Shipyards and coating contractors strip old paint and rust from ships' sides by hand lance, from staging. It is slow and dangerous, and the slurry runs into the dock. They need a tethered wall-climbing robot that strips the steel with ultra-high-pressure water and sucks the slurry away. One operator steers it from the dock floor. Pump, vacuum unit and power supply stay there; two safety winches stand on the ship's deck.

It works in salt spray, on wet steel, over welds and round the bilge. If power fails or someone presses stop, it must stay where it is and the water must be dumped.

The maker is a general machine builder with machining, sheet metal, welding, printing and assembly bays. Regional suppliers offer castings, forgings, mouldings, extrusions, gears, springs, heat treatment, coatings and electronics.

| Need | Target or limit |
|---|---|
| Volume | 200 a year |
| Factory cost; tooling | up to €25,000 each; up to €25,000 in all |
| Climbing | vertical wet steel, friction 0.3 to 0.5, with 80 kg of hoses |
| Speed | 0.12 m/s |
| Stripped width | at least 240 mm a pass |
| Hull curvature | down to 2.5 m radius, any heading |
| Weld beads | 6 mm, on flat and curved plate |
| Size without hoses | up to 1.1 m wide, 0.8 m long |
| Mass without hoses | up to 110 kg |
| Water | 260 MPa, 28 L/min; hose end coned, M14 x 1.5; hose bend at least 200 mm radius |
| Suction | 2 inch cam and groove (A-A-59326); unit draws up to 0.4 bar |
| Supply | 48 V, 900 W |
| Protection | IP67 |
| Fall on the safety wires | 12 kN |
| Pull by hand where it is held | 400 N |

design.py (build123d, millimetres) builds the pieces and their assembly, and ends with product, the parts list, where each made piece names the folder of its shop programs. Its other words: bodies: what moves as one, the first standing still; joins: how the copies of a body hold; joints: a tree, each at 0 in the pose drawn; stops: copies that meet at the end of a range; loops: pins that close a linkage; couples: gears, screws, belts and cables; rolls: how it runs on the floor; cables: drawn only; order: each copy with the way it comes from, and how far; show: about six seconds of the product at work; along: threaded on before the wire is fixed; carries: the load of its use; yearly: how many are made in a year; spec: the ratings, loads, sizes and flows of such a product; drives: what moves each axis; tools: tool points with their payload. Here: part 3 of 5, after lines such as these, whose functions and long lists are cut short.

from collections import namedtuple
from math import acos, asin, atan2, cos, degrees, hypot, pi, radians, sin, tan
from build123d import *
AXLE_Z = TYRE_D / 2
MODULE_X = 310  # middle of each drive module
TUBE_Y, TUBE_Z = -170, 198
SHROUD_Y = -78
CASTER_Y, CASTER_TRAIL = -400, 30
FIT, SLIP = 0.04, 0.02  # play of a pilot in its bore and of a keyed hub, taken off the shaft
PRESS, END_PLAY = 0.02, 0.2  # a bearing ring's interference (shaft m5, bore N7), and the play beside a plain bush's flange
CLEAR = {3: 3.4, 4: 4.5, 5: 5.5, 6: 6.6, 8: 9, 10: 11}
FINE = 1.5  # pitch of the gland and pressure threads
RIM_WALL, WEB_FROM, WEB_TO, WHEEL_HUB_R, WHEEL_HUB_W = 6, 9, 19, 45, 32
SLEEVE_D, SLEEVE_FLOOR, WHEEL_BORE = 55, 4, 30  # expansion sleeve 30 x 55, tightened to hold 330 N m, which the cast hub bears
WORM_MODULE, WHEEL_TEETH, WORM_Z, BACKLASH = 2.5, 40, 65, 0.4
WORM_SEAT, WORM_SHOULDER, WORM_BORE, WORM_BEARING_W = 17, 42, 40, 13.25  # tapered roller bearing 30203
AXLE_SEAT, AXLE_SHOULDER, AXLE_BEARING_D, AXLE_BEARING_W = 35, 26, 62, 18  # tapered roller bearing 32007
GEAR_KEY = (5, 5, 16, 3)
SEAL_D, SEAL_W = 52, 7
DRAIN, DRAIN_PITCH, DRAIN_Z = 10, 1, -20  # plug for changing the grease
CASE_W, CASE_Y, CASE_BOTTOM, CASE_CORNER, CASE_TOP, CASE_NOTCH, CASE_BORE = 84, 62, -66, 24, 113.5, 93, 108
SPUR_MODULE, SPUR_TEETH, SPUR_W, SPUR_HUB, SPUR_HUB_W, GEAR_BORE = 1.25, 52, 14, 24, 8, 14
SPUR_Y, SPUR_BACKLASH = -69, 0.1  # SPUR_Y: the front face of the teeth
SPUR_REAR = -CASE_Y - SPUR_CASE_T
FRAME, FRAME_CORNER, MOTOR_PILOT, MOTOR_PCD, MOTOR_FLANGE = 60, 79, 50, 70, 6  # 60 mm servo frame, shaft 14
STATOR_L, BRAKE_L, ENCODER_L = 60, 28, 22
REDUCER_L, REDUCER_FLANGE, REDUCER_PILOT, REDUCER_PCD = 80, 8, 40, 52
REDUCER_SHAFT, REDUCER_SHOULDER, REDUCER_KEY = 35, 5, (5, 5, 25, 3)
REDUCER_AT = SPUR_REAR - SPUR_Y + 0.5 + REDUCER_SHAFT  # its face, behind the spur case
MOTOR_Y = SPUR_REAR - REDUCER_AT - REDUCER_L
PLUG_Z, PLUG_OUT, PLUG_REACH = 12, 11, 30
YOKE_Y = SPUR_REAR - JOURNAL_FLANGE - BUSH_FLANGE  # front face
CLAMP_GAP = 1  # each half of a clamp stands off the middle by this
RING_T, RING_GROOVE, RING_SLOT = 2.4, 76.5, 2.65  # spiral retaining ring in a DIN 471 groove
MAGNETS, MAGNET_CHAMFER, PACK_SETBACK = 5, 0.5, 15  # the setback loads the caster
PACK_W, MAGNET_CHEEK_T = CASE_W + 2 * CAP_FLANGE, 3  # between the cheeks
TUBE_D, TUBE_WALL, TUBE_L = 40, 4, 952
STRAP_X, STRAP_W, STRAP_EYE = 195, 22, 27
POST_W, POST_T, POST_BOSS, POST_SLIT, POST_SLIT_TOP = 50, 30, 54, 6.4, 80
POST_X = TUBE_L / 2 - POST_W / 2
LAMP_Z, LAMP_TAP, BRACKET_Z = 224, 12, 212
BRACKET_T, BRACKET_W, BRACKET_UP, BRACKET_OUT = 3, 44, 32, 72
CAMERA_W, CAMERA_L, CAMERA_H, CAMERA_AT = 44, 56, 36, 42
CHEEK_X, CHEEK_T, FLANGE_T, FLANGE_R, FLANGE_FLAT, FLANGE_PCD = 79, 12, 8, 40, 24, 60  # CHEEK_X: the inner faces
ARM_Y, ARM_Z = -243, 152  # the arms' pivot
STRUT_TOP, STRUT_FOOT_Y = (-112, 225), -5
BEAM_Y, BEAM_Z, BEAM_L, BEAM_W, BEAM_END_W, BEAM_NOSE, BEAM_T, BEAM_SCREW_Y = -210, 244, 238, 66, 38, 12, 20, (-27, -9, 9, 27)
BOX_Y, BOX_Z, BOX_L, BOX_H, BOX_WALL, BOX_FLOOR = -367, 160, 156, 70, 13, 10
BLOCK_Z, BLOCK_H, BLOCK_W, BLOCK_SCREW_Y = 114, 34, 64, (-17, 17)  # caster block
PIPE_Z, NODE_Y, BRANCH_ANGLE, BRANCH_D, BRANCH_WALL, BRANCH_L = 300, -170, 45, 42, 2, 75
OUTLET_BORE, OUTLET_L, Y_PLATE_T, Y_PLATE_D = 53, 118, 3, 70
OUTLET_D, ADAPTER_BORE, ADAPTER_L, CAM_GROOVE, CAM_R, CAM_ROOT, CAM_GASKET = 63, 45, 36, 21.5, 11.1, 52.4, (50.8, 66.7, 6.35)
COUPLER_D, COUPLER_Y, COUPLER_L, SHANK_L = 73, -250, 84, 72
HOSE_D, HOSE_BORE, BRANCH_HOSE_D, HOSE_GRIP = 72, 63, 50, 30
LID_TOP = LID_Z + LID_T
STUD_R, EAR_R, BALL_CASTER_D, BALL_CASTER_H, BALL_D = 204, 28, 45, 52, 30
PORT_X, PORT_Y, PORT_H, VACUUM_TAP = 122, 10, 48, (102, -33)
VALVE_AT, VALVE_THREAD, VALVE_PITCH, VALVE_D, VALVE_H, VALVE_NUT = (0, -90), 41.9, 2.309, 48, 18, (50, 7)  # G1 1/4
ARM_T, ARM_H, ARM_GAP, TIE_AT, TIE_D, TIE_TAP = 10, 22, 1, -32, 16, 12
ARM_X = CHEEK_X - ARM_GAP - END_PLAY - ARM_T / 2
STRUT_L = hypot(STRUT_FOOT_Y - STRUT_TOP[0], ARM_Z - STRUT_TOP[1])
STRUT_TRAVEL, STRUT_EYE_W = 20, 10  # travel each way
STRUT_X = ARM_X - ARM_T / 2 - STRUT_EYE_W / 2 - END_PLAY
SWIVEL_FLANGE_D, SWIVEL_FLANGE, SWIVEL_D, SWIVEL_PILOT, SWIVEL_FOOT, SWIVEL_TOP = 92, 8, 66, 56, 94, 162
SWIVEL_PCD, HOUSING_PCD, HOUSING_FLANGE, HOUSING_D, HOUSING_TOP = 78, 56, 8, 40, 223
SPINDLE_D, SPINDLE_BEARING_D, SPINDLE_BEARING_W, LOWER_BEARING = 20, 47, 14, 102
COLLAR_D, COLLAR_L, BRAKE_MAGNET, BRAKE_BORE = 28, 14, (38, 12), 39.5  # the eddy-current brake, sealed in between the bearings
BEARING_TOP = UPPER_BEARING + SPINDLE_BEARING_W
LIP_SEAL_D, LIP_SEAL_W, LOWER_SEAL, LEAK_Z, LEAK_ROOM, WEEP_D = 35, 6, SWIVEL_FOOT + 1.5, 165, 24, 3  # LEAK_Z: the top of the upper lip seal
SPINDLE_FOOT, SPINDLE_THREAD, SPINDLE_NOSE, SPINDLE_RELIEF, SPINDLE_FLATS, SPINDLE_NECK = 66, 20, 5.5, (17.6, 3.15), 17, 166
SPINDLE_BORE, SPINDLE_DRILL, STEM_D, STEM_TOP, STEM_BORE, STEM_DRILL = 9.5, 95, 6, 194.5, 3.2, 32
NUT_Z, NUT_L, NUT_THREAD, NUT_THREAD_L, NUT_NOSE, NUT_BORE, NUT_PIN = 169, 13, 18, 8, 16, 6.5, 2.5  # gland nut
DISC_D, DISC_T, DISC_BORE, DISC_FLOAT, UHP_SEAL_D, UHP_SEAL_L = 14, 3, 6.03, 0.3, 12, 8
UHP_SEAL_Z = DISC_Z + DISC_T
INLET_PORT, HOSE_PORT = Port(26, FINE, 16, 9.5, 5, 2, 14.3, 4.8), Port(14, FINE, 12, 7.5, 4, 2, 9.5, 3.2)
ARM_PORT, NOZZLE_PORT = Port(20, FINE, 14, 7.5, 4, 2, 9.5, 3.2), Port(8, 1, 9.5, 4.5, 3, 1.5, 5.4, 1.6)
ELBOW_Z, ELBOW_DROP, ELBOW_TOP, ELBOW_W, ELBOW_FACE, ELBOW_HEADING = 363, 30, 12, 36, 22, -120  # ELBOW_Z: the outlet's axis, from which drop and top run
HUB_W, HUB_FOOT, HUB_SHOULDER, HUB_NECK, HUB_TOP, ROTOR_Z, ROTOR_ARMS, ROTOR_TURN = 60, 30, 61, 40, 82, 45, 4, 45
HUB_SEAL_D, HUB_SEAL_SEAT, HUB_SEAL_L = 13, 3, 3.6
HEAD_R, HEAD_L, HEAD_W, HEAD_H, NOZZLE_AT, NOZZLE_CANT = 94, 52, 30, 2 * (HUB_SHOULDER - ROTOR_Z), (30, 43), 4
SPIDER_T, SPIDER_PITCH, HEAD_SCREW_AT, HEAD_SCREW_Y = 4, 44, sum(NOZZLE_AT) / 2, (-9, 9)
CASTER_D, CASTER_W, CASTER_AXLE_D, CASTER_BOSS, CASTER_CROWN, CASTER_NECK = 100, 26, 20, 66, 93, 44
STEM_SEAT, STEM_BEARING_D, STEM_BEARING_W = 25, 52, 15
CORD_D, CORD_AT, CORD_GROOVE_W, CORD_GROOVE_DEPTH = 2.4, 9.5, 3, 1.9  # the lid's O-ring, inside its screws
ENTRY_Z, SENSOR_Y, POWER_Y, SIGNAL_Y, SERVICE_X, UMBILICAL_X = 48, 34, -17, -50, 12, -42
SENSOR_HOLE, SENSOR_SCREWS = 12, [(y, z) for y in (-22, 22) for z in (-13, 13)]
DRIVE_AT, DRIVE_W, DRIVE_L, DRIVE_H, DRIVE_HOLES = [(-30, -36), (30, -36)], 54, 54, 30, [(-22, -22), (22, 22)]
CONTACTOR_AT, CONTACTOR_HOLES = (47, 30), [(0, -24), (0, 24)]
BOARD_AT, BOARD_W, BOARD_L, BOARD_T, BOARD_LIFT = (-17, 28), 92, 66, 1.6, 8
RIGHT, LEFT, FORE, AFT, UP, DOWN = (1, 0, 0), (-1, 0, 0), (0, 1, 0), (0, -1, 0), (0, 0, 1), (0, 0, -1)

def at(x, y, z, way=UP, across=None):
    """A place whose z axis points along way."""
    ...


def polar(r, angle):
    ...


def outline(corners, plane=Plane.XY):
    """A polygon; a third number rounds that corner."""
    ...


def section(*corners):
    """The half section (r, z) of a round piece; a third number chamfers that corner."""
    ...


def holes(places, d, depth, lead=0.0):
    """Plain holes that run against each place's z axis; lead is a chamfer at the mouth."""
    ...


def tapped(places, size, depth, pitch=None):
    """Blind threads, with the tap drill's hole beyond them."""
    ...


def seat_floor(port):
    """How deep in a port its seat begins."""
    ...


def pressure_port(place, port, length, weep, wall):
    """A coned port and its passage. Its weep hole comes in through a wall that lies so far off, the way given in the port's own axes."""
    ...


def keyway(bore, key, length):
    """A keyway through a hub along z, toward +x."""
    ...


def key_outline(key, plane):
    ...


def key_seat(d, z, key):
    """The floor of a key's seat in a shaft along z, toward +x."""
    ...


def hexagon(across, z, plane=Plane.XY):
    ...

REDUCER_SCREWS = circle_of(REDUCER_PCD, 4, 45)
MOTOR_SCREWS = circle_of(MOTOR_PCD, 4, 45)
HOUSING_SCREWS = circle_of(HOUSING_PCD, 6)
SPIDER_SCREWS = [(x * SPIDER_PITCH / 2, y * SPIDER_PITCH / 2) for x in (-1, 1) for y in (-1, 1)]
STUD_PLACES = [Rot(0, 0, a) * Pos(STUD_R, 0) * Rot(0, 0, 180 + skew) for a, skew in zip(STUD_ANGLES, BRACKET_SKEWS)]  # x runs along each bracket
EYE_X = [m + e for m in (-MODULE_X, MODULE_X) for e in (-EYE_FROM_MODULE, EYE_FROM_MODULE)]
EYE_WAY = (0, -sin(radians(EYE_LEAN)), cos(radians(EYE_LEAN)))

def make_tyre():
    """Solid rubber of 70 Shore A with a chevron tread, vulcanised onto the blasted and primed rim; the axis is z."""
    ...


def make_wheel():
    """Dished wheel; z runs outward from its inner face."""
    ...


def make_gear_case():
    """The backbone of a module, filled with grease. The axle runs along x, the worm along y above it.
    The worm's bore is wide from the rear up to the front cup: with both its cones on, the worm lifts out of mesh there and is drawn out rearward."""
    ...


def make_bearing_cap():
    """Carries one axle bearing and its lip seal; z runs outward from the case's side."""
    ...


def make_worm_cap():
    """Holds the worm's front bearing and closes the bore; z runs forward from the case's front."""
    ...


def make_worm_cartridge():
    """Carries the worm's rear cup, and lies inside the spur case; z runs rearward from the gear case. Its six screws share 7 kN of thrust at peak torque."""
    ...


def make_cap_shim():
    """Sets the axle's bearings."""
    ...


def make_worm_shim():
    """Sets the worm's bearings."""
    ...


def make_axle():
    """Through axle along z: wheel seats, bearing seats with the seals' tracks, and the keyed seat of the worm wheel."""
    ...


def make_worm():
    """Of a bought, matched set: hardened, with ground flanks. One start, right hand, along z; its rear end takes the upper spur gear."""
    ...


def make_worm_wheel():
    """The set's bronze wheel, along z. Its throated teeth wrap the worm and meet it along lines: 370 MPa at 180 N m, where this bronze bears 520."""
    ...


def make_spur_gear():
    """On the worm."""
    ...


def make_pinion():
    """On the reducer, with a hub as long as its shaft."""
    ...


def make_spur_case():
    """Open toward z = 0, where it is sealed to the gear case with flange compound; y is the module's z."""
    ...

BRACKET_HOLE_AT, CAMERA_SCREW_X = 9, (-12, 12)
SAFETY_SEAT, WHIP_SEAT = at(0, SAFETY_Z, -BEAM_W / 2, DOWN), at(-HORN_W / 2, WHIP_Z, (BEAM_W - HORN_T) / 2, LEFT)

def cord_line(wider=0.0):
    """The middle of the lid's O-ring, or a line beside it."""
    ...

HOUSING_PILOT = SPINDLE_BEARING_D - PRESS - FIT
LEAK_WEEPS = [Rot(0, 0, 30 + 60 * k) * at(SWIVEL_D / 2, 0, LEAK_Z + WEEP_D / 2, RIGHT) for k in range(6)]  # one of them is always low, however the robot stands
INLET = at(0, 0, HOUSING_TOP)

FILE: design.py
def make_seal_housing():
    """Takes the water in and holds the pressure seal. What leaks past that weeps out over a lip seal, which keeps it from the bearings."""
    pilot, top, seal = HOUSING_PILOT / 2, SWIVEL_TOP + HOUSING_FLANGE, LIP_SEAL_D / 2
    with BuildPart() as housing:
        revolve(section((seal, BEARING_TOP, 0.5), (pilot, BEARING_TOP, 0.5), (pilot, SWIVEL_TOP), (SWIVEL_D / 2, SWIVEL_TOP, 0.5), (SWIVEL_D / 2, top, 0.5), (HOUSING_D / 2, top),
                        (HOUSING_D / 2, HOUSING_TOP, 2), (0, HOUSING_TOP), (0, NUT_Z), (LEAK_ROOM / 2, NUT_Z), (LEAK_ROOM / 2, LEAK_Z), (seal, LEAK_Z)), Axis.Z)
        inside = [at(0, 0, NUT_Z, DOWN)]
        tapped(inside, NUT_THREAD, NUT_L - 2 * FINE, FINE)
        holes(inside, DISC_D, UHP_SEAL_Z - NUT_Z)
        holes(inside, UHP_SEAL_D, UHP_SEAL_Z + UHP_SEAL_L - NUT_Z)
        holes(inside, STEM_D + 1, STEM_TOP + 2 - NUT_Z)
        pressure_port(INLET, INLET_PORT, HOUSING_TOP - STEM_TOP, LEFT, HOUSING_D / 2)
        holes([at(x, y, top) for x, y in HOUSING_SCREWS], CLEAR[5], HOUSING_FLANGE)
        holes(LEAK_WEEPS, WEEP_D, (SWIVEL_D - LEAK_ROOM) / 2 + 1)
    return housing.part


NUT_PIN_HOLES = [(-6, 0), (6, 0)]


def make_gland_nut():
    """Screws home against the floor of its thread, and carries the backup disc and the pressure seal's 22 kN"""
    with BuildPart() as gland:
        revolve(section((NUT_BORE / 2, 0), (NUT_THREAD / 2, 0, 1), (NUT_THREAD / 2, NUT_THREAD_L, 1), (NUT_NOSE / 2, NUT_THREAD_L), (NUT_NOSE / 2, NUT_L, 0.3), (NUT_BORE / 2, NUT_L)), Axis.Z)
        holes([at(x, y, 0, DOWN) for x, y in NUT_PIN_HOLES], NUT_PIN, 4)  # for a pin spanner
    return gland.part


def make_backup_disc():
    """Keeps the pressure seal from being squeezed out along the stem. It floats in its recess, and so centres itself on the stem"""
    r, top = (DISC_D - DISC_FLOAT) / 2, DISC_T - FIT
    with BuildPart() as disc:
        revolve(section((DISC_BORE / 2, 0), (r, 0), (r, top), (DISC_BORE / 2, top)), Axis.Z)
    return disc.part


def make_brake_ring():
    """Copper sleeve of the eddy-current brake, round the spindle's magnet; it also spaces the bearings' outer rings"""
    with BuildPart() as sleeve:
        revolve(section((BRAKE_BORE / 2, 0), (SPINDLE_BEARING_D / 2, 0, 0.5), (SPINDLE_BEARING_D / 2, COLLAR_L, 0.5), (BRAKE_BORE / 2, COLLAR_L)), Axis.Z)
    return sleeve.part


ARM_PLACES = [Rot(0, 0, 360 * k / ROTOR_ARMS) * at(0, 0, ROTOR_Z, RIGHT) for k in range(ROTOR_ARMS)]
HUB_WEEP = at(HUB_NECK / 2, 0, SPINDLE_FOOT + FINE, RIGHT)  # between the hub seal and the spindle's thread


def make_rotor_hub():
    """Shares the water out to the four arms. The jets turn it the way that tightens its thread"""
    with BuildPart() as hub:
        with BuildSketch(Plane.XY.offset(HUB_FOOT)):
            RectangleRounded(HUB_W, HUB_W, 8)
        extrude(amount=HUB_SHOULDER - HUB_FOOT)
        with BuildSketch(Plane.XY.offset(HUB_SHOULDER)):
            Circle(HUB_NECK / 2)
        extrude(amount=HUB_TOP - HUB_SHOULDER)
        top = [at(0, 0, HUB_TOP)]
        tapped(top, SPINDLE_THREAD, HUB_TOP - SPINDLE_FOOT - 2 * FINE, FINE)
        holes(top, HUB_SEAL_D, HUB_TOP - SPINDLE_FOOT + HUB_SEAL_SEAT)
        holes(top, SPINDLE_BORE, HUB_TOP - ROTOR_Z + 3)
        holes([HUB_WEEP], ARM_PORT.weep, HUB_NECK / 2)
        for place in ARM_PLACES:
            pressure_port(place * Pos(0, 0, HUB_W / 2), ARM_PORT, HUB_W / 2, LEFT, ROTOR_Z - HUB_FOOT)
        tapped([at(x, y, HUB_SHOULDER) for x, y in SPIDER_SCREWS], 5, 10)
    return hub.part


HEAD_PORT, HEAD_PASSAGE = at(0, 0, 0, DOWN), NOZZLE_AT[-1] + 3
NOZZLE_SEATS = [Rot(0, 0, -NOZZLE_CANT) * at(-HEAD_H / 2, 0, z, LEFT) for z in NOZZLE_AT]
HEAD_SCREWS = [at(HEAD_H / 2, y, HEAD_SCREW_AT, RIGHT) for y in HEAD_SCREW_Y]


def make_nozzle_head():
    """Two nozzles on an arm's end, their seats machined at the cant. Its top is screwed flat to the spider. z runs outward along the arm, x is up"""
    with BuildPart() as head:
        with BuildSketch():
            RectangleRounded(HEAD_H, HEAD_W, 3)
        extrude(amount=HEAD_L)
        pressure_port(HEAD_PORT, ARM_PORT, HEAD_PASSAGE, FORE, HEAD_W / 2)
        for seat in NOZZLE_SEATS:
            holes([seat * Pos(0, 0, 1)], NOZZLE_PORT.size, 2)
            pressure_port(seat, NOZZLE_PORT, HEAD_H / 2, FORE, HEAD_W / 2 + 1)
        tapped(HEAD_SCREWS, 5, 10)
    return head.part


def make_rotor_spider():
    """Ties the four heads to the hub, so that none can turn on its arm and change the cant"""
    reach = HEAD_R + HEAD_SCREW_AT
    with BuildPart() as spider:
        with BuildSketch() as sketch:
            for turn in (0, 90):
                Rectangle(2 * reach + 16, HEAD_W, rotation=turn)
            Rectangle(HUB_W, HUB_W)
            fillet(sketch.vertices(), 5)
            Circle(HUB_NECK / 2 + 0.2, mode=Mode.SUBTRACT)
            with Locations(*SPIDER_SCREWS):
                Circle(CLEAR[5] / 2, mode=Mode.SUBTRACT)
            with PolarLocations(reach, ROTOR_ARMS):
                with Locations(*[(0, y) for y in HEAD_SCREW_Y]):
                    SlotCenterToCenter(2, CLEAR[5], mode=Mode.SUBTRACT)
        extrude(amount=SPIDER_T)
    return spider.part


# ================================================================ standard parts, simply drawn
def round_part(*corners):
    with BuildPart() as part:
        revolve(section(*corners), Axis.Z)
    return part.part


def ring(bore, d, length, edge=0.0):
    c = (edge,) if edge else ()
    return round_part((bore / 2, 0, *c), (d / 2, 0, *c), (d / 2, length, *c), (bore / 2, length, *c))


def socket_screw(size, length, head, key, floor):
    with BuildPart() as screw:
        revolve(section((0, -length), (size / 2, -length, min(0.12 * size, 0.6)), *head), Axis.Z)
        extrude(hexagon(key, floor), size, mode=Mode.SUBTRACT)
    return screw.part


def cap_screw(size, length):  # ISO 4762
    d, key = {3: (5.5, 2.5), 4: (7, 3), 5: (8.5, 4), 6: (10, 5), 8: (13, 6), 10: (16, 8)}[size]
    return socket_screw(size, length, [(size / 2, 0), (d / 2, 0), (d / 2, size, size / 10), (0, size)], key, 0.45 * size)


def button_screw(size, length):  # ISO 7380
    d, key, high = {4: (7.6, 2.5, 2.2), 5: (9.5, 3, 2.75), 6: (10.5, 4, 3.3), 8: (14, 5, 4.4)}[size]
    return socket_screw(size, length, [(size / 2, 0), (d / 2, 0), (d / 2, 0.15 * high), (0.4 * d, 0.6 * high), (0.22 * d, high), (0, high)], key, 0.4 * high)


def countersunk_screw(size, length):  # ISO 10642
    return socket_screw(size, length, [(size / 2, -0.62 * size), (1.12 * size, 0), (0, 0)], {4: 2.5, 5: 3}[size], -0.44 * size)


def shoulder_screw(d, length):  # ISO 7379; the origin is the shoulder's end
    size, screwed, head, high, key = {10: (8, 13, 16, 7, 5), 12: (10, 16, 18, 9, 6)}[d]
    r = (d - SLIP) / 2
    with BuildPart() as screw:
        revolve(section((0, -screwed), (size / 2, -screwed, 0.6), (size / 2, 0), (r, 0), (r, length), (head / 2, length), (head / 2, length + high, 0.7), (0, length + high)), Axis.Z)
        extrude(hexagon(key, length + high - 4), 4, mode=Mode.SUBTRACT)
    return screw.part


def nut(size, across, high, insert=0.0):
    with BuildPart() as part:
        extrude(hexagon(across, 0), high)
        Cylinder(0.46 * across, high + insert, align=(Align.CENTER, Align.CENTER, Align.MIN))
        holes([at(0, 0, high + insert)], size, high + insert)
    return part.part


def dowel(d, length):  # ISO 2338
    return round_part((0, 0), (d / 2, 0, d / 10), (d / 2, length, d / 10), (0, length))


def stud(size, length):
    return round_part((0, -length), (size / 2, -length, 0.6), (size / 2, 0), (0, 0))


def o_ring(bore, cord):
    with BuildPart() as part:
        Torus((bore + cord) / 2, cord / 2)
    return part.part


def lip_seal(shaft, d, width):
    """Its spring side is z = 0. The lips are drawn as they lie on the shaft"""
    return round_part((shaft / 2, 1), (shaft / 2 + 2, 0.5), (shaft / 2 + 2, width - 2), (d / 2 - 2, width - 2), (d / 2 - 2, 0), (d / 2, 0, 0.5), (d / 2, width, 0.6), (shaft / 2, width), (shaft / 2, width - 1.5),
                      (shaft / 2 + 0.8, width / 2))


def flanged_bush(bore, d, length, flange_d, flange):
    """The flange lies under z = 0."""
    r = bore / 2 + 0.03
    return round_part((r, -flange), (flange_d / 2, -flange), (flange_d / 2, 0), (d / 2, 0), (d / 2, length - flange, 0.3), (r, length - flange))


def parallel_key(key):
    with BuildPart() as part:
        extrude(key_outline(key, Plane.XY), key[1])
    return part.part


def taper_cone(bore, d, width, cone_w, cup_w):
    """Inner ring, drawn in one with its rollers; the large end is z = 0"""
    big, small, step = d / 2 - 4, d / 2 - 7, width - cup_w
    return round_part((bore / 2, 0, 0.6), (big, 0), (big, step), (small + 3 * (width - cone_w) / cup_w, cone_w), (bore / 2, cone_w, 0.6))


def taper_cup(bore, d, width, cone_w, cup_w):
    return round_part((d / 2 - 3.95, width - cup_w), (d / 2, width - cup_w, 0.3), (d / 2, width, 0.6), (d / 2 - 6.95, width))


AXLE_BEARING = (AXLE_SEAT, AXLE_BEARING_D, AXLE_BEARING_W, AXLE_BEARING_W, 14)
WORM_BEARING = (WORM_SEAT, WORM_BORE, WORM_BEARING_W, 12, 11)


def eye_bolt(size, shank, collar, centre, ring_d, bar):  # DIN 580; the ring lies in x and z
    with BuildPart() as eye:
        revolve(section((0, -shank), (size / 2, -shank, 0.6), (size / 2, 0), (collar / 2, 0), (collar / 2, bar / 4), (bar * 0.6, bar * 0.75), (0, bar * 0.75)), Axis.Z)
        with Locations(at(0, 0, centre, FORE)):
            Torus(ring_d / 2, bar / 2)
    return eye.part


def ribbed_plug(d, wall, length):
    """Hollow, with three ribs that stand 0.3 over the tube's bore."""
    r = d / 2 - wall
    ribs = [p for k in (3, 2, 1) for z in [-length * k / 3] for p in ((r - 0.4, z), (r + 0.3, z + 1.5), (r - 0.4, z + 1.8))]
    return round_part((r - 1.6, -length), *ribs, (r - 0.4, 0), (d / 2, 0), (d / 2, 1.5, 0.6), (0, 1.5), (0, 0), (r - 1.6, 0))


def make_locking_sleeve():
    """Self-centring expansion sleeve with its six screws, drawn tightened."""
    length = WHEEL_HUB_W - SLEEVE_FLOOR
    with BuildPart() as sleeve:
        add(ring(WHEEL_BORE - FIT - 2 * PRESS, SLEEVE_D + 2 * PRESS, length, 0.6))
        with Locations((0, 0, length)):
            with PolarLocations((SLEEVE_D + WHEEL_BORE) / 4, 6):
                Cylinder(5, 6, align=(Align.CENTER, Align.CENTER, Align.MIN))
        with BuildSketch(Plane.XY.offset(length + 2.5)):
            with PolarLocations((SLEEVE_D + WHEEL_BORE) / 4, 6):
                RegularPolygon(2.5, 6, major_radius=False)
        extrude(amount=4, mode=Mode.SUBTRACT)
    return sleeve.part


def make_drain_plug():  # DIN 906; its taper is left out
    return socket_screw(DRAIN, 8, [(DRAIN / 2, 0), (0, 0)], 5, -4)


# ---------------------------------------------------------------- reducer and motor; z runs rearward from each one's front face
def motor_frame(z, notched=True):
    with BuildSketch() as sketch:
        Rectangle(FRAME, FRAME)
        Circle(FRAME_CORNER / 2, mode=Mode.INTERSECT)
        if notched:
            with PolarLocations(MOTOR_PCD / 2 + 5, 4, 45):
                SlotCenterToCenter(10, 11, mode=Mode.SUBTRACT)
    return Pos(0, 0, z) * sketch.face()


OUTPUT_END, OUTPUT_SHOULDER = -REDUCER_SHAFT, -REDUCER_SHOULDER


def make_reducer_case():
    with BuildPart() as case:
        revolve(section((0, -3), (REDUCER_PILOT / 2 - 0.01, -3, 0.5), (REDUCER_PILOT / 2 - 0.01, 0), (FRAME / 2, 0, 0.6), (FRAME / 2, 12), (FRAME / 2 - 0.5, 12),
                        (FRAME / 2 - 0.5, REDUCER_L), (0, REDUCER_L)), Axis.Z)
        extrude(motor_frame(REDUCER_L - REDUCER_FLANGE, notched=False), REDUCER_FLANGE)
        revolve(section((0, -3), (8.55, -3), (8.55, 11.9), (22, 11.9), (22, 45.9), (14.05, 45.9), (14.05, REDUCER_L - 3.5), (MOTOR_PILOT / 2, REDUCER_L - 3.5),
                        (MOTOR_PILOT / 2, REDUCER_L), (0, REDUCER_L)), Axis.Z, mode=Mode.SUBTRACT)
        holes([at(x, y, 0, DOWN) for x, y in REDUCER_SCREWS], 5, 10)
        holes([at(x, y, REDUCER_L) for x, y in MOTOR_SCREWS], 4, REDUCER_FLANGE)
    return case.part


def make_reducer_output():
    """Planet carrier with its keyed shaft."""
    r = (GEAR_BORE - SLIP) / 2
    with BuildPart() as carrier:
        revolve(section((0, OUTPUT_END), (r, OUTPUT_END, 0.5), (r, OUTPUT_SHOULDER), (8.5, OUTPUT_SHOULDER), (8.5, 12), (21.5, 12), (21.5, 44), (5.2, 44), (5.2, 26), (0, 26)), Axis.Z)
        extrude(key_outline(REDUCER_KEY, key_seat(GEAR_BORE, (OUTPUT_END + OUTPUT_SHOULDER) / 2, REDUCER_KEY)), REDUCER_KEY[1])
        holes([at(0, 0, OUTPUT_END, DOWN)], 5, 12)
    return carrier.part


def make_reducer_sun():
    """Sun pinion with its keyed hub."""
    with BuildPart() as sun:
        revolve(section((0, 28), (5, 28), (5, 46), (14, 46), (14, REDUCER_L - 4), (GEAR_BORE / 2, REDUCER_L - 4, 0.5), (GEAR_BORE / 2, REDUCER_L - 31), (0, REDUCER_L - 31)), Axis.Z)
        with Locations((0, 0, REDUCER_L)):
            keyway(GEAR_BORE, GEAR_KEY, 30)
    return sun.part


def make_motor_stator():
    with BuildPart() as stator:
        extrude(motor_frame(0, notched=False), MOTOR_FLANGE)
        extrude(motor_frame(MOTOR_FLANGE), STATOR_L - MOTOR_FLANGE)
        revolve(section((0, -3), (MOTOR_PILOT / 2 - 0.01, -3, 0.5), (MOTOR_PILOT / 2 - 0.01, 0), (0, 0)), Axis.Z)
        holes([at(0, 0, STATOR_L)], GEAR_BORE + 0.1, STATOR_L + 3)
        holes([at(0, 0, STATOR_L)], 34, STATOR_L - 13.9)
        holes([at(x, y, MOTOR_FLANGE) for x, y in MOTOR_SCREWS], CLEAR[4], MOTOR_FLANGE)
    return stator.part


def make_motor_rotor():
    tail = STATOR_L + BRAKE_L + 8
    with BuildPart() as rotor:
        revolve(section((0, -30), (GEAR_BORE / 2, -30, 0.5), (GEAR_BORE / 2, 14), (16.5, 14), (16.5, STATOR_L - 0.1), (6, STATOR_L - 0.1), (6, tail), (0, tail)), Axis.Z)
        extrude(key_outline(GEAR_KEY, key_seat(GEAR_BORE, -18, GEAR_KEY)), GEAR_KEY[1])
    return rotor.part


def make_motor_brake():
    with BuildPart() as brake:
        extrude(motor_frame(STATOR_L), BRAKE_L)
        holes([at(0, 0, STATOR_L + BRAKE_L)], 12.1, BRAKE_L)
    return brake.part


def make_motor_encoder():
    """Under the motor's end cap, with the sockets for power and feedback."""
    start = STATOR_L + BRAKE_L
    with BuildPart() as encoder:
        extrude(motor_frame(start), ENCODER_L)
        holes([at(0, 0, start, DOWN)], 12.4, 9)
        holes([at(0, y, start + ENCODER_L) for y in (-PLUG_Z, PLUG_Z)], 12, 8)
    return encoder.part


def make_motor_plug():
    """Keyed right-angle plug; its cable leaves along x."""
    with BuildPart() as plug:
        revolve(section((0, -7), (6, -7, 0.5), (6, 0), (9, 0), (9, PLUG_OUT + 9, 2), (0, PLUG_OUT + 9)), Axis.Z)
        with Locations(at(0, 0, PLUG_OUT, RIGHT)):
            Cylinder(7, PLUG_REACH, align=(Align.CENTER, Align.CENTER, Align.MIN))
    return plug.part


# ---------------------------------------------------------------- gas strut; z runs from its upper pin to its lower
STRUT_FROM, STRUT_TO, PISTON_AT = 14, 78, 46


def strut_eye(z):
    with Locations(at(0, 0, z, RIGHT)):
        Cylinder(8, STRUT_EYE_W)
        Cylinder(4.05, STRUT_EYE_W, mode=Mode.SUBTRACT)


def make_strut_cylinder():
    with BuildPart() as cylinder:
        revolve(section((0, 6), (4.5, 6), (4.5, STRUT_FROM), (9.5, STRUT_FROM, 2), (9.5, STRUT_TO, 2), (4.05, STRUT_TO), (4.05, PISTON_AT + 5 + STRUT_TRAVEL), (8, PISTON_AT + 5 + STRUT_TRAVEL),
                        (8, PISTON_AT - 5 - STRUT_TRAVEL), (0, PISTON_AT - 5 - STRUT_TRAVEL)), Axis.Z)
        strut_eye(0)
    return cylinder.part


def make_strut_rod():
    with BuildPart() as rod:
        revolve(section((0, PISTON_AT - 5), (7.95, PISTON_AT - 5), (7.95, PISTON_AT + 5), (4, PISTON_AT + 5), (4, STRUT_L - 6), (0, STRUT_L - 6)), Axis.Z)
        strut_eye(STRUT_L)
    return rod.part


def clevis_pin(grip):
    """8 mm, with a groove for an E-clip; it points to -z from under its head."""
    return round_part((0, -grip - 3.5), (3.99, -grip - 3.5, 0.8), (3.99, -grip - 0.75), (3, -grip - 0.75), (3, -grip), (3.99, -grip), (3.99, 0), (6, 0), (6, 3, 0.5), (0, 3))


def make_retaining_ring():
    """Its two turns are drawn as one"""
    with BuildPart() as clip:
        add(ring(RING_GROOVE, RING_GROOVE + 11, RING_T))
        Box(RING_GROOVE, 8, 3 * RING_T, align=(Align.MIN, Align.CENTER, Align.CENTER), mode=Mode.SUBTRACT)
    return clip.part


def e_clip():  # DIN 6799, 6
    with BuildPart() as clip:
        add(ring(6, 12, 0.7))
        Box(12, 5.1, 2, align=(Align.MIN, Align.CENTER, Align.CENTER), mode=Mode.SUBTRACT)
    return clip.part


# ---------------------------------------------------------------- water path
def cone_tip(port):
    """Radius and depth of the edge with which a fitting's 59 degree cone seals in a port's seat."""
    r = (port.seat + port.passage) / 4
    return r, seat_floor(port) + (port.seat / 2 - r) / tan(radians(30))


def coned_end(port, z, way):
    """The half section of a pressure fitting's end, from its bore out to its thread, in a port whose mouth is at z."""
    (tip, seat), tube, gland = cone_tip(port), port.tube / 2, port.depth - 2.5
    return [(r, z + way * depth) for r, depth in ((port.bore / 2, seat), (tip, seat), (tube, seat - (tube - tip) / tan(radians(29.5))), (tube, gland), (port.size / 2, gland), (port.size / 2, -2))]


def pressure_nipple(port, length, across):
    """A coned tube between two ports that lie so far apart, with a swivelling gland at each end"""
    with BuildPart() as nipple:
        revolve(section(*coned_end(port, 0, -1), (port.tube / 2, 2), (port.tube / 2, length - 2), *coned_end(port, length, 1)[::-1]), Axis.Z)
        for z in (2, length - 10):
            extrude(hexagon(across, z), 8)
        holes([at(0, 0, length)], port.bore, length)
    return nipple.part

ELBOW_IN, ELBOW_OUT = at(0, 0, -ELBOW_DROP, DOWN), at(ELBOW_FACE, 0, 0, RIGHT)


def make_inlet_elbow():
    """The riser comes in from below, and the hose leaves along x"""
    with BuildPart() as elbow:
        with Locations((-ELBOW_W / 2, 0, ELBOW_TOP)):
            Box(ELBOW_W / 2 + ELBOW_FACE, ELBOW_W, ELBOW_TOP + ELBOW_DROP, align=(Align.MIN, Align.CENTER, Align.MAX))
        chamfer(elbow.edges(), 1.5)
        pressure_port(ELBOW_IN, INLET_PORT, ELBOW_DROP + 3, FORE, ELBOW_W / 2)
        pressure_port(ELBOW_OUT, HOSE_PORT, ELBOW_FACE, FORE, ELBOW_W / 2)
    return elbow.part


HOSE_END_L = 52


def make_hose_end():
    """The pressure hose's swaged end fitting."""
    neck = HOSE_PORT.size / 2
    with BuildPart() as end:
        revolve(section(*coned_end(HOSE_PORT, 0, -1), (neck, 14), (11, 14, 1), (11, HOSE_END_L, 1), (HOSE_PORT.bore / 2, HOSE_END_L)), Axis.Z)
        extrude(hexagon(19, 2), 10)
        holes([at(0, 0, HOSE_END_L)], HOSE_PORT.bore, HOSE_END_L)
    return end.part


BURST_SLEEVE_D, SOCK_T, SOCK_L, SOCK_CUFF, SOCK_ROWS, SOCK_MESHES = 36, 1.2, 160, 8, 11, 6


def make_whip_sock():
    """A plaited wire grip that tightens on the pressure hose as it is pulled. It carries the hose's weight, and holds the 5 kN of an end that lets go. Its strands are drawn flat"""
    r, step = BURST_SLEEVE_D / 2, (SOCK_L - 2 * SOCK_CUFF) / (SOCK_ROWS + 1)
    wide, long = 0.75 * pi * r / SOCK_MESHES, 0.75 * step
    with BuildPart() as mesh:
        extrude(outline([(wide, 0), (0, long), (-wide, 0), (0, -long)], Plane.YZ.offset(r)), 4, both=True)
    with BuildPart() as sock:
        add(ring(BURST_SLEEVE_D, BURST_SLEEVE_D + 2 * SOCK_T, SOCK_L))
        with Locations(*[Pos(0, 0, SOCK_CUFF + (k + 1) * step) * Rot(0, 0, (k + 0.5) * 180 / SOCK_MESHES) for k in range(SOCK_ROWS)]):
            with PolarLocations(0, SOCK_MESHES):
                add(mesh.part, mode=Mode.SUBTRACT)
    return sock.part


NOZZLE_THREAD_L = 8


def make_nozzle():
    """A steel holder with a cone for its seat; the jet leaves along z. The 0.4 mm sapphire in its bore is left out"""
    (tip, seat), r, neck = cone_tip(NOZZLE_PORT), NOZZLE_PORT.size / 2, NOZZLE_PORT.tube / 2
    with BuildPart() as nozzle:
        revolve(section((0, -seat), (tip, -seat), (neck, (neck - tip) / tan(radians(29.5)) - seat), (neck, -NOZZLE_THREAD_L), (r, -NOZZLE_THREAD_L, 0.5), (r, 1), (0, 1)), Axis.Z)
        extrude(hexagon(10, 1), 8)
        holes([at(0, 0, 9)], NOZZLE_PORT.bore, 10 + seat)
    return nozzle.part


# ---------------------------------------------------------------- suction hoses and their fittings
CAM_AT = COUPLER_Y - (NODE_Y - Y_PLATE_T - OUTLET_L + CAM_GROOVE)  # from the coupler's mouth
CAM_PIN_R, CAM_W, COUPLER_SEAT = 43, 12, CAM_AT + CAM_GROOVE + CAM_GASKET[2] - 1  # the cams squeeze the gasket by 1


def make_coupler():
    """Cam and groove coupler with a hose shank; z runs rearward from its mouth."""
    r, bore, passage, recess, lip = COUPLER_D / 2, OUTLET_D / 2 + 0.3, CAM_GASKET[0] / 2, CAM_GASKET[1] / 2, COUPLER_SEAT - CAM_GASKET[2]
    with BuildPart() as coupler:
        revolve(section((bore, 0, 1), (r, 0, 1), (r, 56, 2), (r - 4, 56), (r - 4, COUPLER_L - 8), (r, COUPLER_L - 8, 1), (r, COUPLER_L, 1), (HOSE_BORE / 2, COUPLER_L),
                        (HOSE_BORE / 2, COUPLER_L + SHANK_L, 1.5), (passage, COUPLER_L + SHANK_L), (passage, COUPLER_SEAT), (recess, COUPLER_SEAT), (recess, lip), (bore, lip)), Axis.Z)
        for way in (-1, 1):
            with Locations((0, way * (CAM_PIN_R - 1.5), CAM_AT)):
                Box(CAM_W + 10, 17, 22)
            with Locations((0, way * CAM_PIN_R, CAM_AT)):
                Box(CAM_W + 0.4, 28, 28, mode=Mode.SUBTRACT)
            holes([at(CAM_W, way * CAM_PIN_R, CAM_AT, RIGHT)], 5, 2 * CAM_W)
    return coupler.part


def make_cam_arm():
    """Closed: its lobe lies in the adapter's groove. It turns about z; x points out from the pipe, y rearward."""
    lobe = CAM_ROOT / 2 + CAM_R + 0.05 - CAM_PIN_R
    with BuildPart() as arm:
        with BuildSketch():
            with Locations((lobe, 0)):
                Circle(CAM_R)
            add(outline([(-3, 0), (5, 0), (2, 62, 2), (-4, 62, 2)]))
            Circle(2.55, mode=Mode.SUBTRACT)
        extrude(amount=CAM_W / 2, both=True)
    return arm.part


def hose(path, d, bore, rib, step):
    """A ribbed hose along a path; it is plain for HOSE_GRIP at each end, where the clamps sit."""
    count = 2 * round((path.length - 2 * HOSE_GRIP) / step)
    runs = [0, *[HOSE_GRIP + (path.length - 2 * HOSE_GRIP) * k / count for k in range(count + 1)], path.length]
    planes = [Plane(path @ (s / path.length), x_dir=(path % (s / path.length)).cross(Vector(1, -1, 0.3)).normalized(), z_dir=path % (s / path.length)) for s in runs]
    outer = [Wire.make_circle(d / 2 - rib * (k % 2 == 0 and 0 < k < len(runs) - 1), p) for k, p in enumerate(planes)]
    inner = [Wire.make_circle(bore / 2, p) for k, p in enumerate(planes) if k % 2 or k in (0, len(runs) - 1)]
    skins = [f for wires in (outer, inner) for f in Solid.make_loft(wires, ruled=True).faces() if f.geom_type != GeomType.PLANE]
    return Solid(Shell(skins + [Face(outer[k], [inner[k]]) for k in (0, -1)])).fix()


def branch_point(way, s):
    return Vector(way * s * sin(radians(BRANCH_ANGLE)), NODE_Y + s * cos(radians(BRANCH_ANGLE)), PIPE_Z)


def make_right_branch_hose():
    port = lambda z: Vector(PORT_X, SHROUD_Y + PORT_Y, z)
    top = LID_TOP + PORT_H
    path = Wire([Edge.make_line(port(top - HOSE_GRIP), port(top)), Edge.make_bezier(port(top), port(top + 88), branch_point(1, BRANCH_L + 65), branch_point(1, BRANCH_L)),
                 Edge.make_line(branch_point(1, BRANCH_L), branch_point(1, BRANCH_L - HOSE_GRIP))])
    return hose(path, BRANCH_HOSE_D, BRANCH_D, 2, 10)


def make_left_branch_hose():
    return mirror(make_right_branch_hose(), Plane.YZ)


HOSE_START = COUPLER_Y - COUPLER_L
HOSE_WAY = [(-12, -520), (-45, -730), (-95, -960)]  # x and y; it runs on to the vacuum unit on the dock


def make_suction_hose():
    start, straight = Vector(0, HOSE_START, PIPE_Z), Vector(0, HOSE_START - SHANK_L, PIPE_Z)
    bend = Edge.make_spline([straight, *[Vector(x, y, PIPE_Z) for x, y in HOSE_WAY]], [Vector(AFT), Vector(-0.26, -1, 0).normalized()])
    return hose(Wire([Edge.make_line(start, straight), bend]), HOSE_D, HOSE_BORE, 1.5, 13)


def make_relief_valve():
    """Lets air into the shroud through the ports round its head. Poppet and spring are left out"""
    r = VALVE_THREAD / 2
    with BuildPart() as valve:
        revolve(section((16, -16), (r, -16, 1), (r, 0), (VALVE_D / 2, 0), (VALVE_D / 2, VALVE_H, 2), (0, VALVE_H), (0, 2), (16, 2)), Axis.Z)
        holes([Rot(0, 0, 45 * k) * at(VALVE_D / 2, 0, VALVE_H / 2, RIGHT) for k in range(8)], 10, 7)
    return valve.part


def band_clamp(d, width, bolt):
    """A band with its screw housing on +x; the screw points along y."""
    with BuildPart() as clamp:
        add(ring(d, d + 2, width))
        with Locations((d / 2 + 5.5, 0, width / 2)):
            Box(10, 22, width - 2)
            with Locations(at(0, -14, 0, FORE)):
                Cylinder(4, bolt, align=(Align.CENTER, Align.CENTER, Align.MIN))
    return clamp.part


# ---------------------------------------------------------------- safety wires
# Either wire takes the whole 12 kN of a fall: 8 mm rope, 7 x 19 in 316, breaks at 36 kN, and at 32 in its ferrule.
# Each comes from a winch on deck whose clutch slips at 4 kN and takes up the fall, so a short wire catches no harder than a long one
ROPE_D, THIMBLE_R, THIMBLE_T, THIMBLE_L, FERRULE_AT, FERRULE_D, FERRULE_L = 8, 11, 2, 40, 165, 22, 58  # THIMBLE_L: its straight flanks; FERRULE_AT: from the shackle's pin
Shackle = namedtuple("Shackle", "pin gap length")  # length: from the pin to the centre of the bow
SAFETY_SHACKLE, WHIP_SHACKLE = Shackle(10, 20, 75), Shackle(8, 16, 28)
EYE_CENTRE, EYE_RING, EYE_BAR, WHIP_CENTRE, WHIP_RING, WHIP_BAR = 30.5, 49, 14, 26, 42, 12  # DIN 580, M16 and M12
bow_bar = lambda size: 0.95 * size.pin
bow_r = lambda size: (size.gap + size.pin) / 2
bow_inside = lambda size: size.length + bow_r(size) - bow_bar(size) / 2  # where the load bears
LOOP_R, LOOP_TAPER = THIMBLE_R + THIMBLE_T + ROPE_D / 2, 14  # the rope's middle, round the thimble
THIMBLE_AT = bow_inside(SAFETY_SHACKLE) + THIMBLE_R - 0.05


def shackle_bow(size):
    """The pin stands on z; the bow reaches along x."""
    r, root, top = bow_r(size), 0.7 * size.pin, size.gap / 2 + size.pin
    with BuildPart() as bow:
        with BuildLine() as path:
            Line((root, 0, r), (size.length, 0, r))
            ThreePointArc((size.length, 0, r), (size.length + r, 0, 0), (size.length, 0, -r))
            Line((size.length, 0, -r), (root, 0, -r))
        with BuildSketch(Plane.YZ.offset(root)):
            with Locations((0, r)):
                Circle(bow_bar(size) / 2)
        sweep(path=path.wire())
        with Locations((0, 0, r), (0, 0, -r)):
            Cylinder(bow_bar(size), size.pin)
        holes([at(0, 0, top)], size.pin, 2 * top)
        holes([at(0, 0, top)], size.pin + 0.3, top)
    return bow.part


def shackle_screw(size):
    """The pin, as it stands in its bow."""
    top = size.gap / 2 + size.pin
    with BuildPart() as pin:
        revolve(section((0, -top), (size.pin / 2, -top, 0.6), (size.pin / 2, top), (0, top)), Axis.Z)
        extrude(hexagon(size.pin + 3, top), 6)
    return pin.part


def loop_point(angle, beyond=0.0):
    """The rope's middle at an angle round the thimble, or so far on along the flank there."""
    return Vector(polar(LOOP_R, angle)) + Vector(polar(beyond, angle + 90))


def make_thimble():
    """Its point lies toward x."""
    first, last = 90 - LOOP_TAPER, 270 + LOOP_TAPER
    with BuildPart() as thimble:
        with BuildLine() as path:
            Line(loop_point(first, -THIMBLE_L), loop_point(first))
            ThreePointArc(loop_point(first), loop_point(180), loop_point(last))
            Line(loop_point(last), loop_point(last, THIMBLE_L))
        with BuildSketch(Plane(loop_point(first, -THIMBLE_L), polar(1, first), polar(1, first + 90))):
            Circle(ROPE_D / 2 + THIMBLE_T)
            Circle(ROPE_D / 2 + 0.1, mode=Mode.SUBTRACT)
            Rectangle(ROPE_D, 2 * ROPE_D, align=(Align.MIN, Align.CENTER), mode=Mode.SUBTRACT)
        sweep(path=path.wire())
    return thimble.part


def make_wire_ferrule():
    """Pressed round on both parts of the rope, which lie side by side in it."""
    return ring(2 * ROPE_D + 0.2, FERRULE_D, FERRULE_L, 1)


# ---------------------------------------------------------------- electrics
def gland(size):
    across, nut_d, high = {12: (15, 16.7, 22), 16: (19, 21.2, 25)}[size]
    with BuildPart() as part:
        revolve(section((0, -8), (size / 2, -8), (size / 2, 3.5), (size / 2 - 0.4, 3.5), (size / 2 - 0.4, 5.5), (nut_d / 2, 5.5), (nut_d / 2, high, 2.5), (0, high)), Axis.Z)
        extrude(hexagon(across, 0), 3.5)
        holes([at(0, 0, high)], size - 5.5, high + 8)
    return part.part


def make_lid_cord():
    with BuildPart() as cord:
        path = cord_line().outer_wire()
        with BuildSketch(Plane(path @ 0, z_dir=path % 0)):
            Circle(CORD_D / 2)
        sweep(path=path)
    return cord.part


def make_umbilical_socket():
    with BuildPart() as socket:
        revolve(section((6, -9), (10, -9, 0.6), (10, 0), (11.5, 0), (11.5, 22), (9, 22, 0.5), (9, 6), (0, 6), (0, -2), (6, -2)), Axis.Z)
        extrude(hexagon(25, 0), 5)
    return socket.part


UMBILICAL_PLUG_L = 72


def make_umbilical_plug():
    """Keyed M23 plug; its coupling nut screws onto the socket."""
    return round_part((0, 7), (8.9, 7, 0.5), (8.9, 22), (11.5, 22), (11.5, 10), (14, 10, 0.6), (14, 30, 1), (12.5, 30), (12.5, 58, 1), (10, 58), (10, UMBILICAL_PLUG_L, 1), (0, UMBILICAL_PLUG_L))


SERVICE_PLUG_L, SERVICE_NOSE, SERVICE_THREAD = 100, 12, 18


def make_service_plug():
    """Hangs on its lead; the hand control box plugs in here for service."""
    shoulder = SERVICE_PLUG_L - SERVICE_NOSE
    return round_part((3.2, 0), (6, 0), (12, 16), (12, shoulder), (SERVICE_THREAD / 2, shoulder), (SERVICE_THREAD / 2, SERVICE_PLUG_L, 1), (3.2, SERVICE_PLUG_L))


def make_service_cap():
    """Seals the service plug, and bridges both stop loops while the hand control box is on the dock."""
    mouth, top = SERVICE_PLUG_L - SERVICE_NOSE + 1, SERVICE_PLUG_L + 4
    return round_part((SERVICE_THREAD / 2, mouth), (11.5, mouth, 0.5), (11.5, top, 2), (0, top), (0, SERVICE_PLUG_L), (SERVICE_THREAD / 2, SERVICE_PLUG_L))


def make_cable_strap():
    """Goes round the cross tube; the encoder cable runs through its eye, on +y."""
    with BuildPart() as strap:
        with BuildSketch():
            Circle(TUBE_D / 2 + 4)
            with Locations((0, STRAP_EYE)):
                Circle(6)
                Circle(3.1, mode=Mode.SUBTRACT)
            Circle(TUBE_D / 2, mode=Mode.SUBTRACT)
        extrude(amount=STRAP_W / 2, both=True)
    return strap.part


def make_servo_drive():
    """Power terminals at its front, feedback and CAN sockets at its rear"""
    with BuildPart() as drive:
        with BuildSketch():
            RectangleRounded(DRIVE_W, DRIVE_L, 3)
        extrude(amount=DRIVE_H)
        holes([at(x * 1.1, y * 1.1, DRIVE_H) for x, y in DRIVE_HOLES], 16, DRIVE_H - 4)
        holes([at(x, y, DRIVE_H) for x, y in DRIVE_HOLES], CLEAR[3], DRIVE_H)
        with Locations((-4, 19, DRIVE_H), (4, -19, DRIVE_H)):
            Box(36, 10, 13, align=(Align.CENTER, Align.CENTER, Align.MIN))
    return drive.part


CONTACTOR_H = 32


def make_contactor():
    with BuildPart() as contactor:
        Box(30, 56, 4, align=(Align.CENTER, Align.CENTER, Align.MIN))
        Box(30, 38, CONTACTOR_H - 6, align=(Align.CENTER, Align.CENTER, Align.MIN))
        with Locations((0, -10, 0), (0, 10, 0)):
            Cylinder(5, CONTACTOR_H, align=(Align.CENTER, Align.CENTER, Align.MIN))
        holes([at(x, y, 4) for x, y in CONTACTOR_HOLES], CLEAR[3], 4)
    return contactor.part


def make_board_post():
    with BuildPart() as post:
        add(stud(3, 5))
        extrude(hexagon(5.5, 0), BOARD_LIFT)
        holes([at(0, 0, BOARD_LIFT)], 3, 6)
    return post.part


SENSOR_L = 82


def make_vacuum_sensor():
    """Grey housing on the box's right side; the tube from the shroud goes on its nipple."""
    with BuildPart() as sensor:
        with BuildSketch():
            RectangleRounded(54, 38, 4)
        extrude(amount=5)
        with BuildSketch():
            RectangleRounded(34, 38, 8)
        extrude(amount=SENSOR_L)
        with Locations(at(17, 0, SENSOR_L - 22, RIGHT)):
            Cylinder(4, 12, align=(Align.CENTER, Align.CENTER, Align.MIN))
        holes([at(x, y, 5) for x, y in SENSOR_SCREWS], CLEAR[4], 5)
        add(ring(17.3, 22.7, 1.5), mode=Mode.SUBTRACT)  # for its O-ring
    return sensor.part


def make_tube_nipple():
    with BuildPart() as nipple:
        revolve(section((0, -4), (2.5, -4, 0.4), (2.5, 0), (5, 0), (5, 16, 1), (0, 16)), Axis.Z)
        extrude(hexagon(10.5, 0), 5)
        holes([at(0, 0, 16)], 2.5, 20)
    return nipple.part


def make_dome_lamp():
    with BuildPart() as lamp:
        with Locations((0, 0, 6)):
            Sphere(22, arc_size1=0, align=None)
        revolve(section((0, -10), (3, -10, 0.6), (3, 0), (24, 0), (24, 7, 1), (0, 7)), Axis.Z)
    return lamp.part


def make_camera():
    """It looks down at the cleaned track; z = 0 is its top."""
    with BuildPart() as camera:
        with BuildSketch():
            RectangleRounded(CAMERA_W, CAMERA_L, 6)
        extrude(amount=-CAMERA_H)
        with Locations((0, 6, -CAMERA_H)):
            Cylinder(15, 8, align=(Align.CENTER, Align.CENTER, Align.MAX))
        with Locations(*[at(x, -CAMERA_L / 2, -CAMERA_H / 2, AFT) for x in (-9, 9)]):
            Cylinder(7, 16, align=(Align.CENTER, Align.CENTER, Align.MIN))
        holes([at(x, 0, 0) for x in CAMERA_SCREW_X], 4, 8)
    return camera.part


def make_ball_caster():
    """Its ball stands on z = 0"""
    with BuildPart() as caster:
        revolve(section((0, 9), (BALL_CASTER_D / 2, 9, 5), (BALL_CASTER_D / 2, BALL_CASTER_H, 1), (0, BALL_CASTER_H)), Axis.Z)
        with Locations((0, 0, BALL_D / 2)):
            Sphere(BALL_D / 2 + 0.03, mode=Mode.SUBTRACT)
        holes([at(0, 0, BALL_CASTER_H)], 10, 17)
    return caster.part


def make_caster_ball():
    with BuildPart() as ball:
        Sphere(BALL_D / 2)
    return ball.part


# ================================================================ places
WAYS = (-1, 1)  # left, right
MODULES = [Pos(way * MODULE_X, 0, AXLE_Z) for way in WAYS]
SIDES = [m * side for m in MODULES for side in (Rot(0, 0, 180), Location())]  # both flanks of both modules, x outward
AXLES = [m * at(0, 0, 0, RIGHT) for m in MODULES]
WORMS = [m * at(0, 0, WORM_Z, FORE, DOWN) for m in MODULES]
WORM_SEATS = [w * at(0, 0, way * WORM_SHOULDER, (0, 0, way)) for w in WORMS for way in WAYS]
WORM_CAPS = [m * at(0, CASE_Y, WORM_Z, FORE) for m in MODULES]
CARTRIDGES = [m * at(0, -CASE_Y, WORM_Z, AFT) for m in MODULES]
SPUR_CASES = [m * at(0, -CASE_Y, 0, AFT) for m in MODULES]
JOURNALS = [m * at(0, SPUR_REAR, 0, AFT) for m in MODULES]
REDUCERS = [j * Pos(0, 0, REDUCER_AT) for j in JOURNALS]
OUTPUTS = [r * Rot(0, 0, 180 / SPUR_TEETH) for r in REDUCERS]
MOTORS = [m * at(0, MOTOR_Y, 0, AFT) for m in MODULES]
YOKES = [m * at(0, YOKE_Y, 0, AFT) for m in MODULES]
YOKE_CAPS = [at(way * MODULE_X, TUBE_Y - CLAMP_GAP, TUBE_Z, AFT) for way in WAYS]
GEARS = [g for w, o in zip(WORMS, OUTPUTS) for g in (w * Pos(0, 0, SPUR_Y - SPUR_W), o * Pos(0, 0, OUTPUT_END - 0.5))]
PACKS = [m * at(0, -PACK_SETBACK, -AXLE_Z, RIGHT, FORE) for m in MODULES]
CAPS = [s * at(CASE_W / 2, 0, 0, RIGHT) for s in SIDES]
CHEEK_FACE = PACK_W / 2 + MAGNET_CHEEK_T
TUBE = Pos(0, TUBE_Y, TUBE_Z)
EYES = [TUBE * at(x, 0, 0, EYE_WAY) for x in EYE_X]
POSTS = [TUBE * Pos(way * POST_X, 0, 0) for way in WAYS]
BRACKET = POSTS[0] * Pos(0, -POST_T / 2, BRACKET_Z)
CAMERA = BRACKET * Pos(0, -CAMERA_AT, BRACKET_UP - BRACKET_HOLE_AT - BRACKET_T)
BEAM = Pos(0, BEAM_Y, BEAM_Z)
SADDLE = at(0, BEAM_Y, PIPE_Z, AFT)
NODE = Pos(0, NODE_Y, PIPE_Z)
COUPLER = at(0, COUPLER_Y, PIPE_Z, AFT)
COUPLER_BODY = COUPLER * Rot(0, 0, 90)  # its levers lie left and right, where they have room to open
CAM_PINS = [COUPLER_BODY * at(0, way * CAM_PIN_R, CAM_AT, (way, 0, 0), (0, way, 0)) for way in WAYS]
SAFETY_EYE, WHIP_EYE = SADDLE * SAFETY_SEAT, SADDLE * WHIP_SEAT
in_eye = lambda eye, centre, play, seat, lead: Pos((eye * Pos(0, 0, centre)).position) * Pos(*polar(play / 2 - 0.1, seat)) * Rot(0, 0, lead)  # a shackle whose pin bears in an eye
SHACKLE_LEAN = bow_r(SAFETY_SHACKLE) - (bow_bar(SAFETY_SHACKLE) + EYE_BAR) / 2 - 0.02  # along its pin, until one leg lies on the eye
SHACKLES = [Pos(0, 0, SHACKLE_LEAN) * in_eye(SAFETY_EYE, EYE_CENTRE, EYE_RING - EYE_BAR - SAFETY_SHACKLE.pin, seat, lead) for seat, lead in ((155, 126), (45, 83))]
WHIP_LINK = in_eye(WHIP_EYE, WHIP_CENTRE, WHIP_RING - WHIP_BAR - WHIP_SHACKLE.pin, ELBOW_HEADING, ELBOW_HEADING)
SOCK = at(-96, -310, 355, (-0.2, -1, -0.1))
sock_cuff = lambda side: SOCK * Pos(*polar((BURST_SLEEVE_D + SOCK_T) / 2, 70 + 25 * side))  # where its strands leave it for their eye
BOX = Pos(0, BOX_Y, BOX_Z)
BOARD = BOX * Pos(*BOARD_AT, BOX_FLOOR + BOARD_LIFT)
SERVICE_PLUG = at(SERVICE_X, -570, BOX_Z + ENTRY_Z, AFT)
SWIVEL_AXIS = Pos(0, CASTER_Y, 0)
TAIL = at(0, CASTER_Y - CASTER_TRAIL, 0, RIGHT, FORE)
CASTER = TAIL * Pos(0, CASTER_D / 2)
STEM_BEARINGS = [SWIVEL_AXIS * Pos(0, 0, z) for z in (BLOCK_Z, BLOCK_Z + BLOCK_H - STEM_BEARING_W)]
SHROUD = Pos(0, SHROUD_Y, 0)
ELBOW = SHROUD * Pos(0, 0, ELBOW_Z) * Rot(0, 0, ELBOW_HEADING)
HOSE_END = ELBOW * ELBOW_OUT
STUDS = [SHROUD * p for p in STUD_PLACES]
STUD_TOP, STUD_L = 158, 120
GIMBAL, ROTOR = SHROUD * Pos(0, 0, ARM_Z), SHROUD * Rot(0, 0, ROTOR_TURN)
THRUST_BEARINGS = [SHROUD * Pos(0, 0, LOWER_BEARING + k * SPINDLE_BEARING_W) for k in (0, 1)]
HEADS = [ROTOR * p * Pos(0, 0, HEAD_R) for p in ARM_PLACES]
STRUT_WAY = (0, (STRUT_FOOT_Y - STRUT_TOP[0]) / STRUT_L, (ARM_Z - STRUT_TOP[1]) / STRUT_L)
STRUTS = [at(way * STRUT_X, *STRUT_TOP, STRUT_WAY) for way in WAYS]
STRUT_IN = STRUT_X - STRUT_EYE_W / 2 - END_PLAY  # where the pins' clips sit
outward = lambda way, x, y, z: at(way * x, y, z, (way, 0, 0))
fore_aft = lambda way, y: GIMBAL * at(0, way * y, 0, (0, way, 0), (-way, 0, 0))  # on the shroud's roll axis
flat_on = lambda way, x, thick, y, z: at(x if way > 0 else -x - thick, y, z, RIGHT, FORE)  # a plate that stands x off the middle
CHEEK_OUT, ARM_OUT = CHEEK_X + CHEEK_T, ARM_X + ARM_T / 2

if __name__ == "__main__":
    tyre, wheel, sleeve = make_tyre(), make_wheel(), make_locking_sleeve()
    gear_case, bearing_cap, worm_cap, spur_case = make_gear_case(), make_bearing_cap(), make_worm_cap(), make_spur_case()
    cap_shim, worm_shim, worm_cartridge, drain_plug = make_cap_shim(), make_worm_shim(), make_worm_cartridge(), make_drain_plug()
    axle, worm, worm_wheel, spur_gear, pinion = make_axle(), make_worm(), make_worm_wheel(), make_spur_gear(), make_pinion()
    axle_cone, axle_cup, worm_cone, worm_cup = taper_cone(*AXLE_BEARING), taper_cup(*AXLE_BEARING), taper_cone(*WORM_BEARING), taper_cup(*WORM_BEARING)
    axle_seal, cap_o_ring, worm_o_ring = lip_seal(AXLE_SEAT, SEAL_D, SEAL_W), o_ring(104, 2.5), o_ring(36.5, 2)
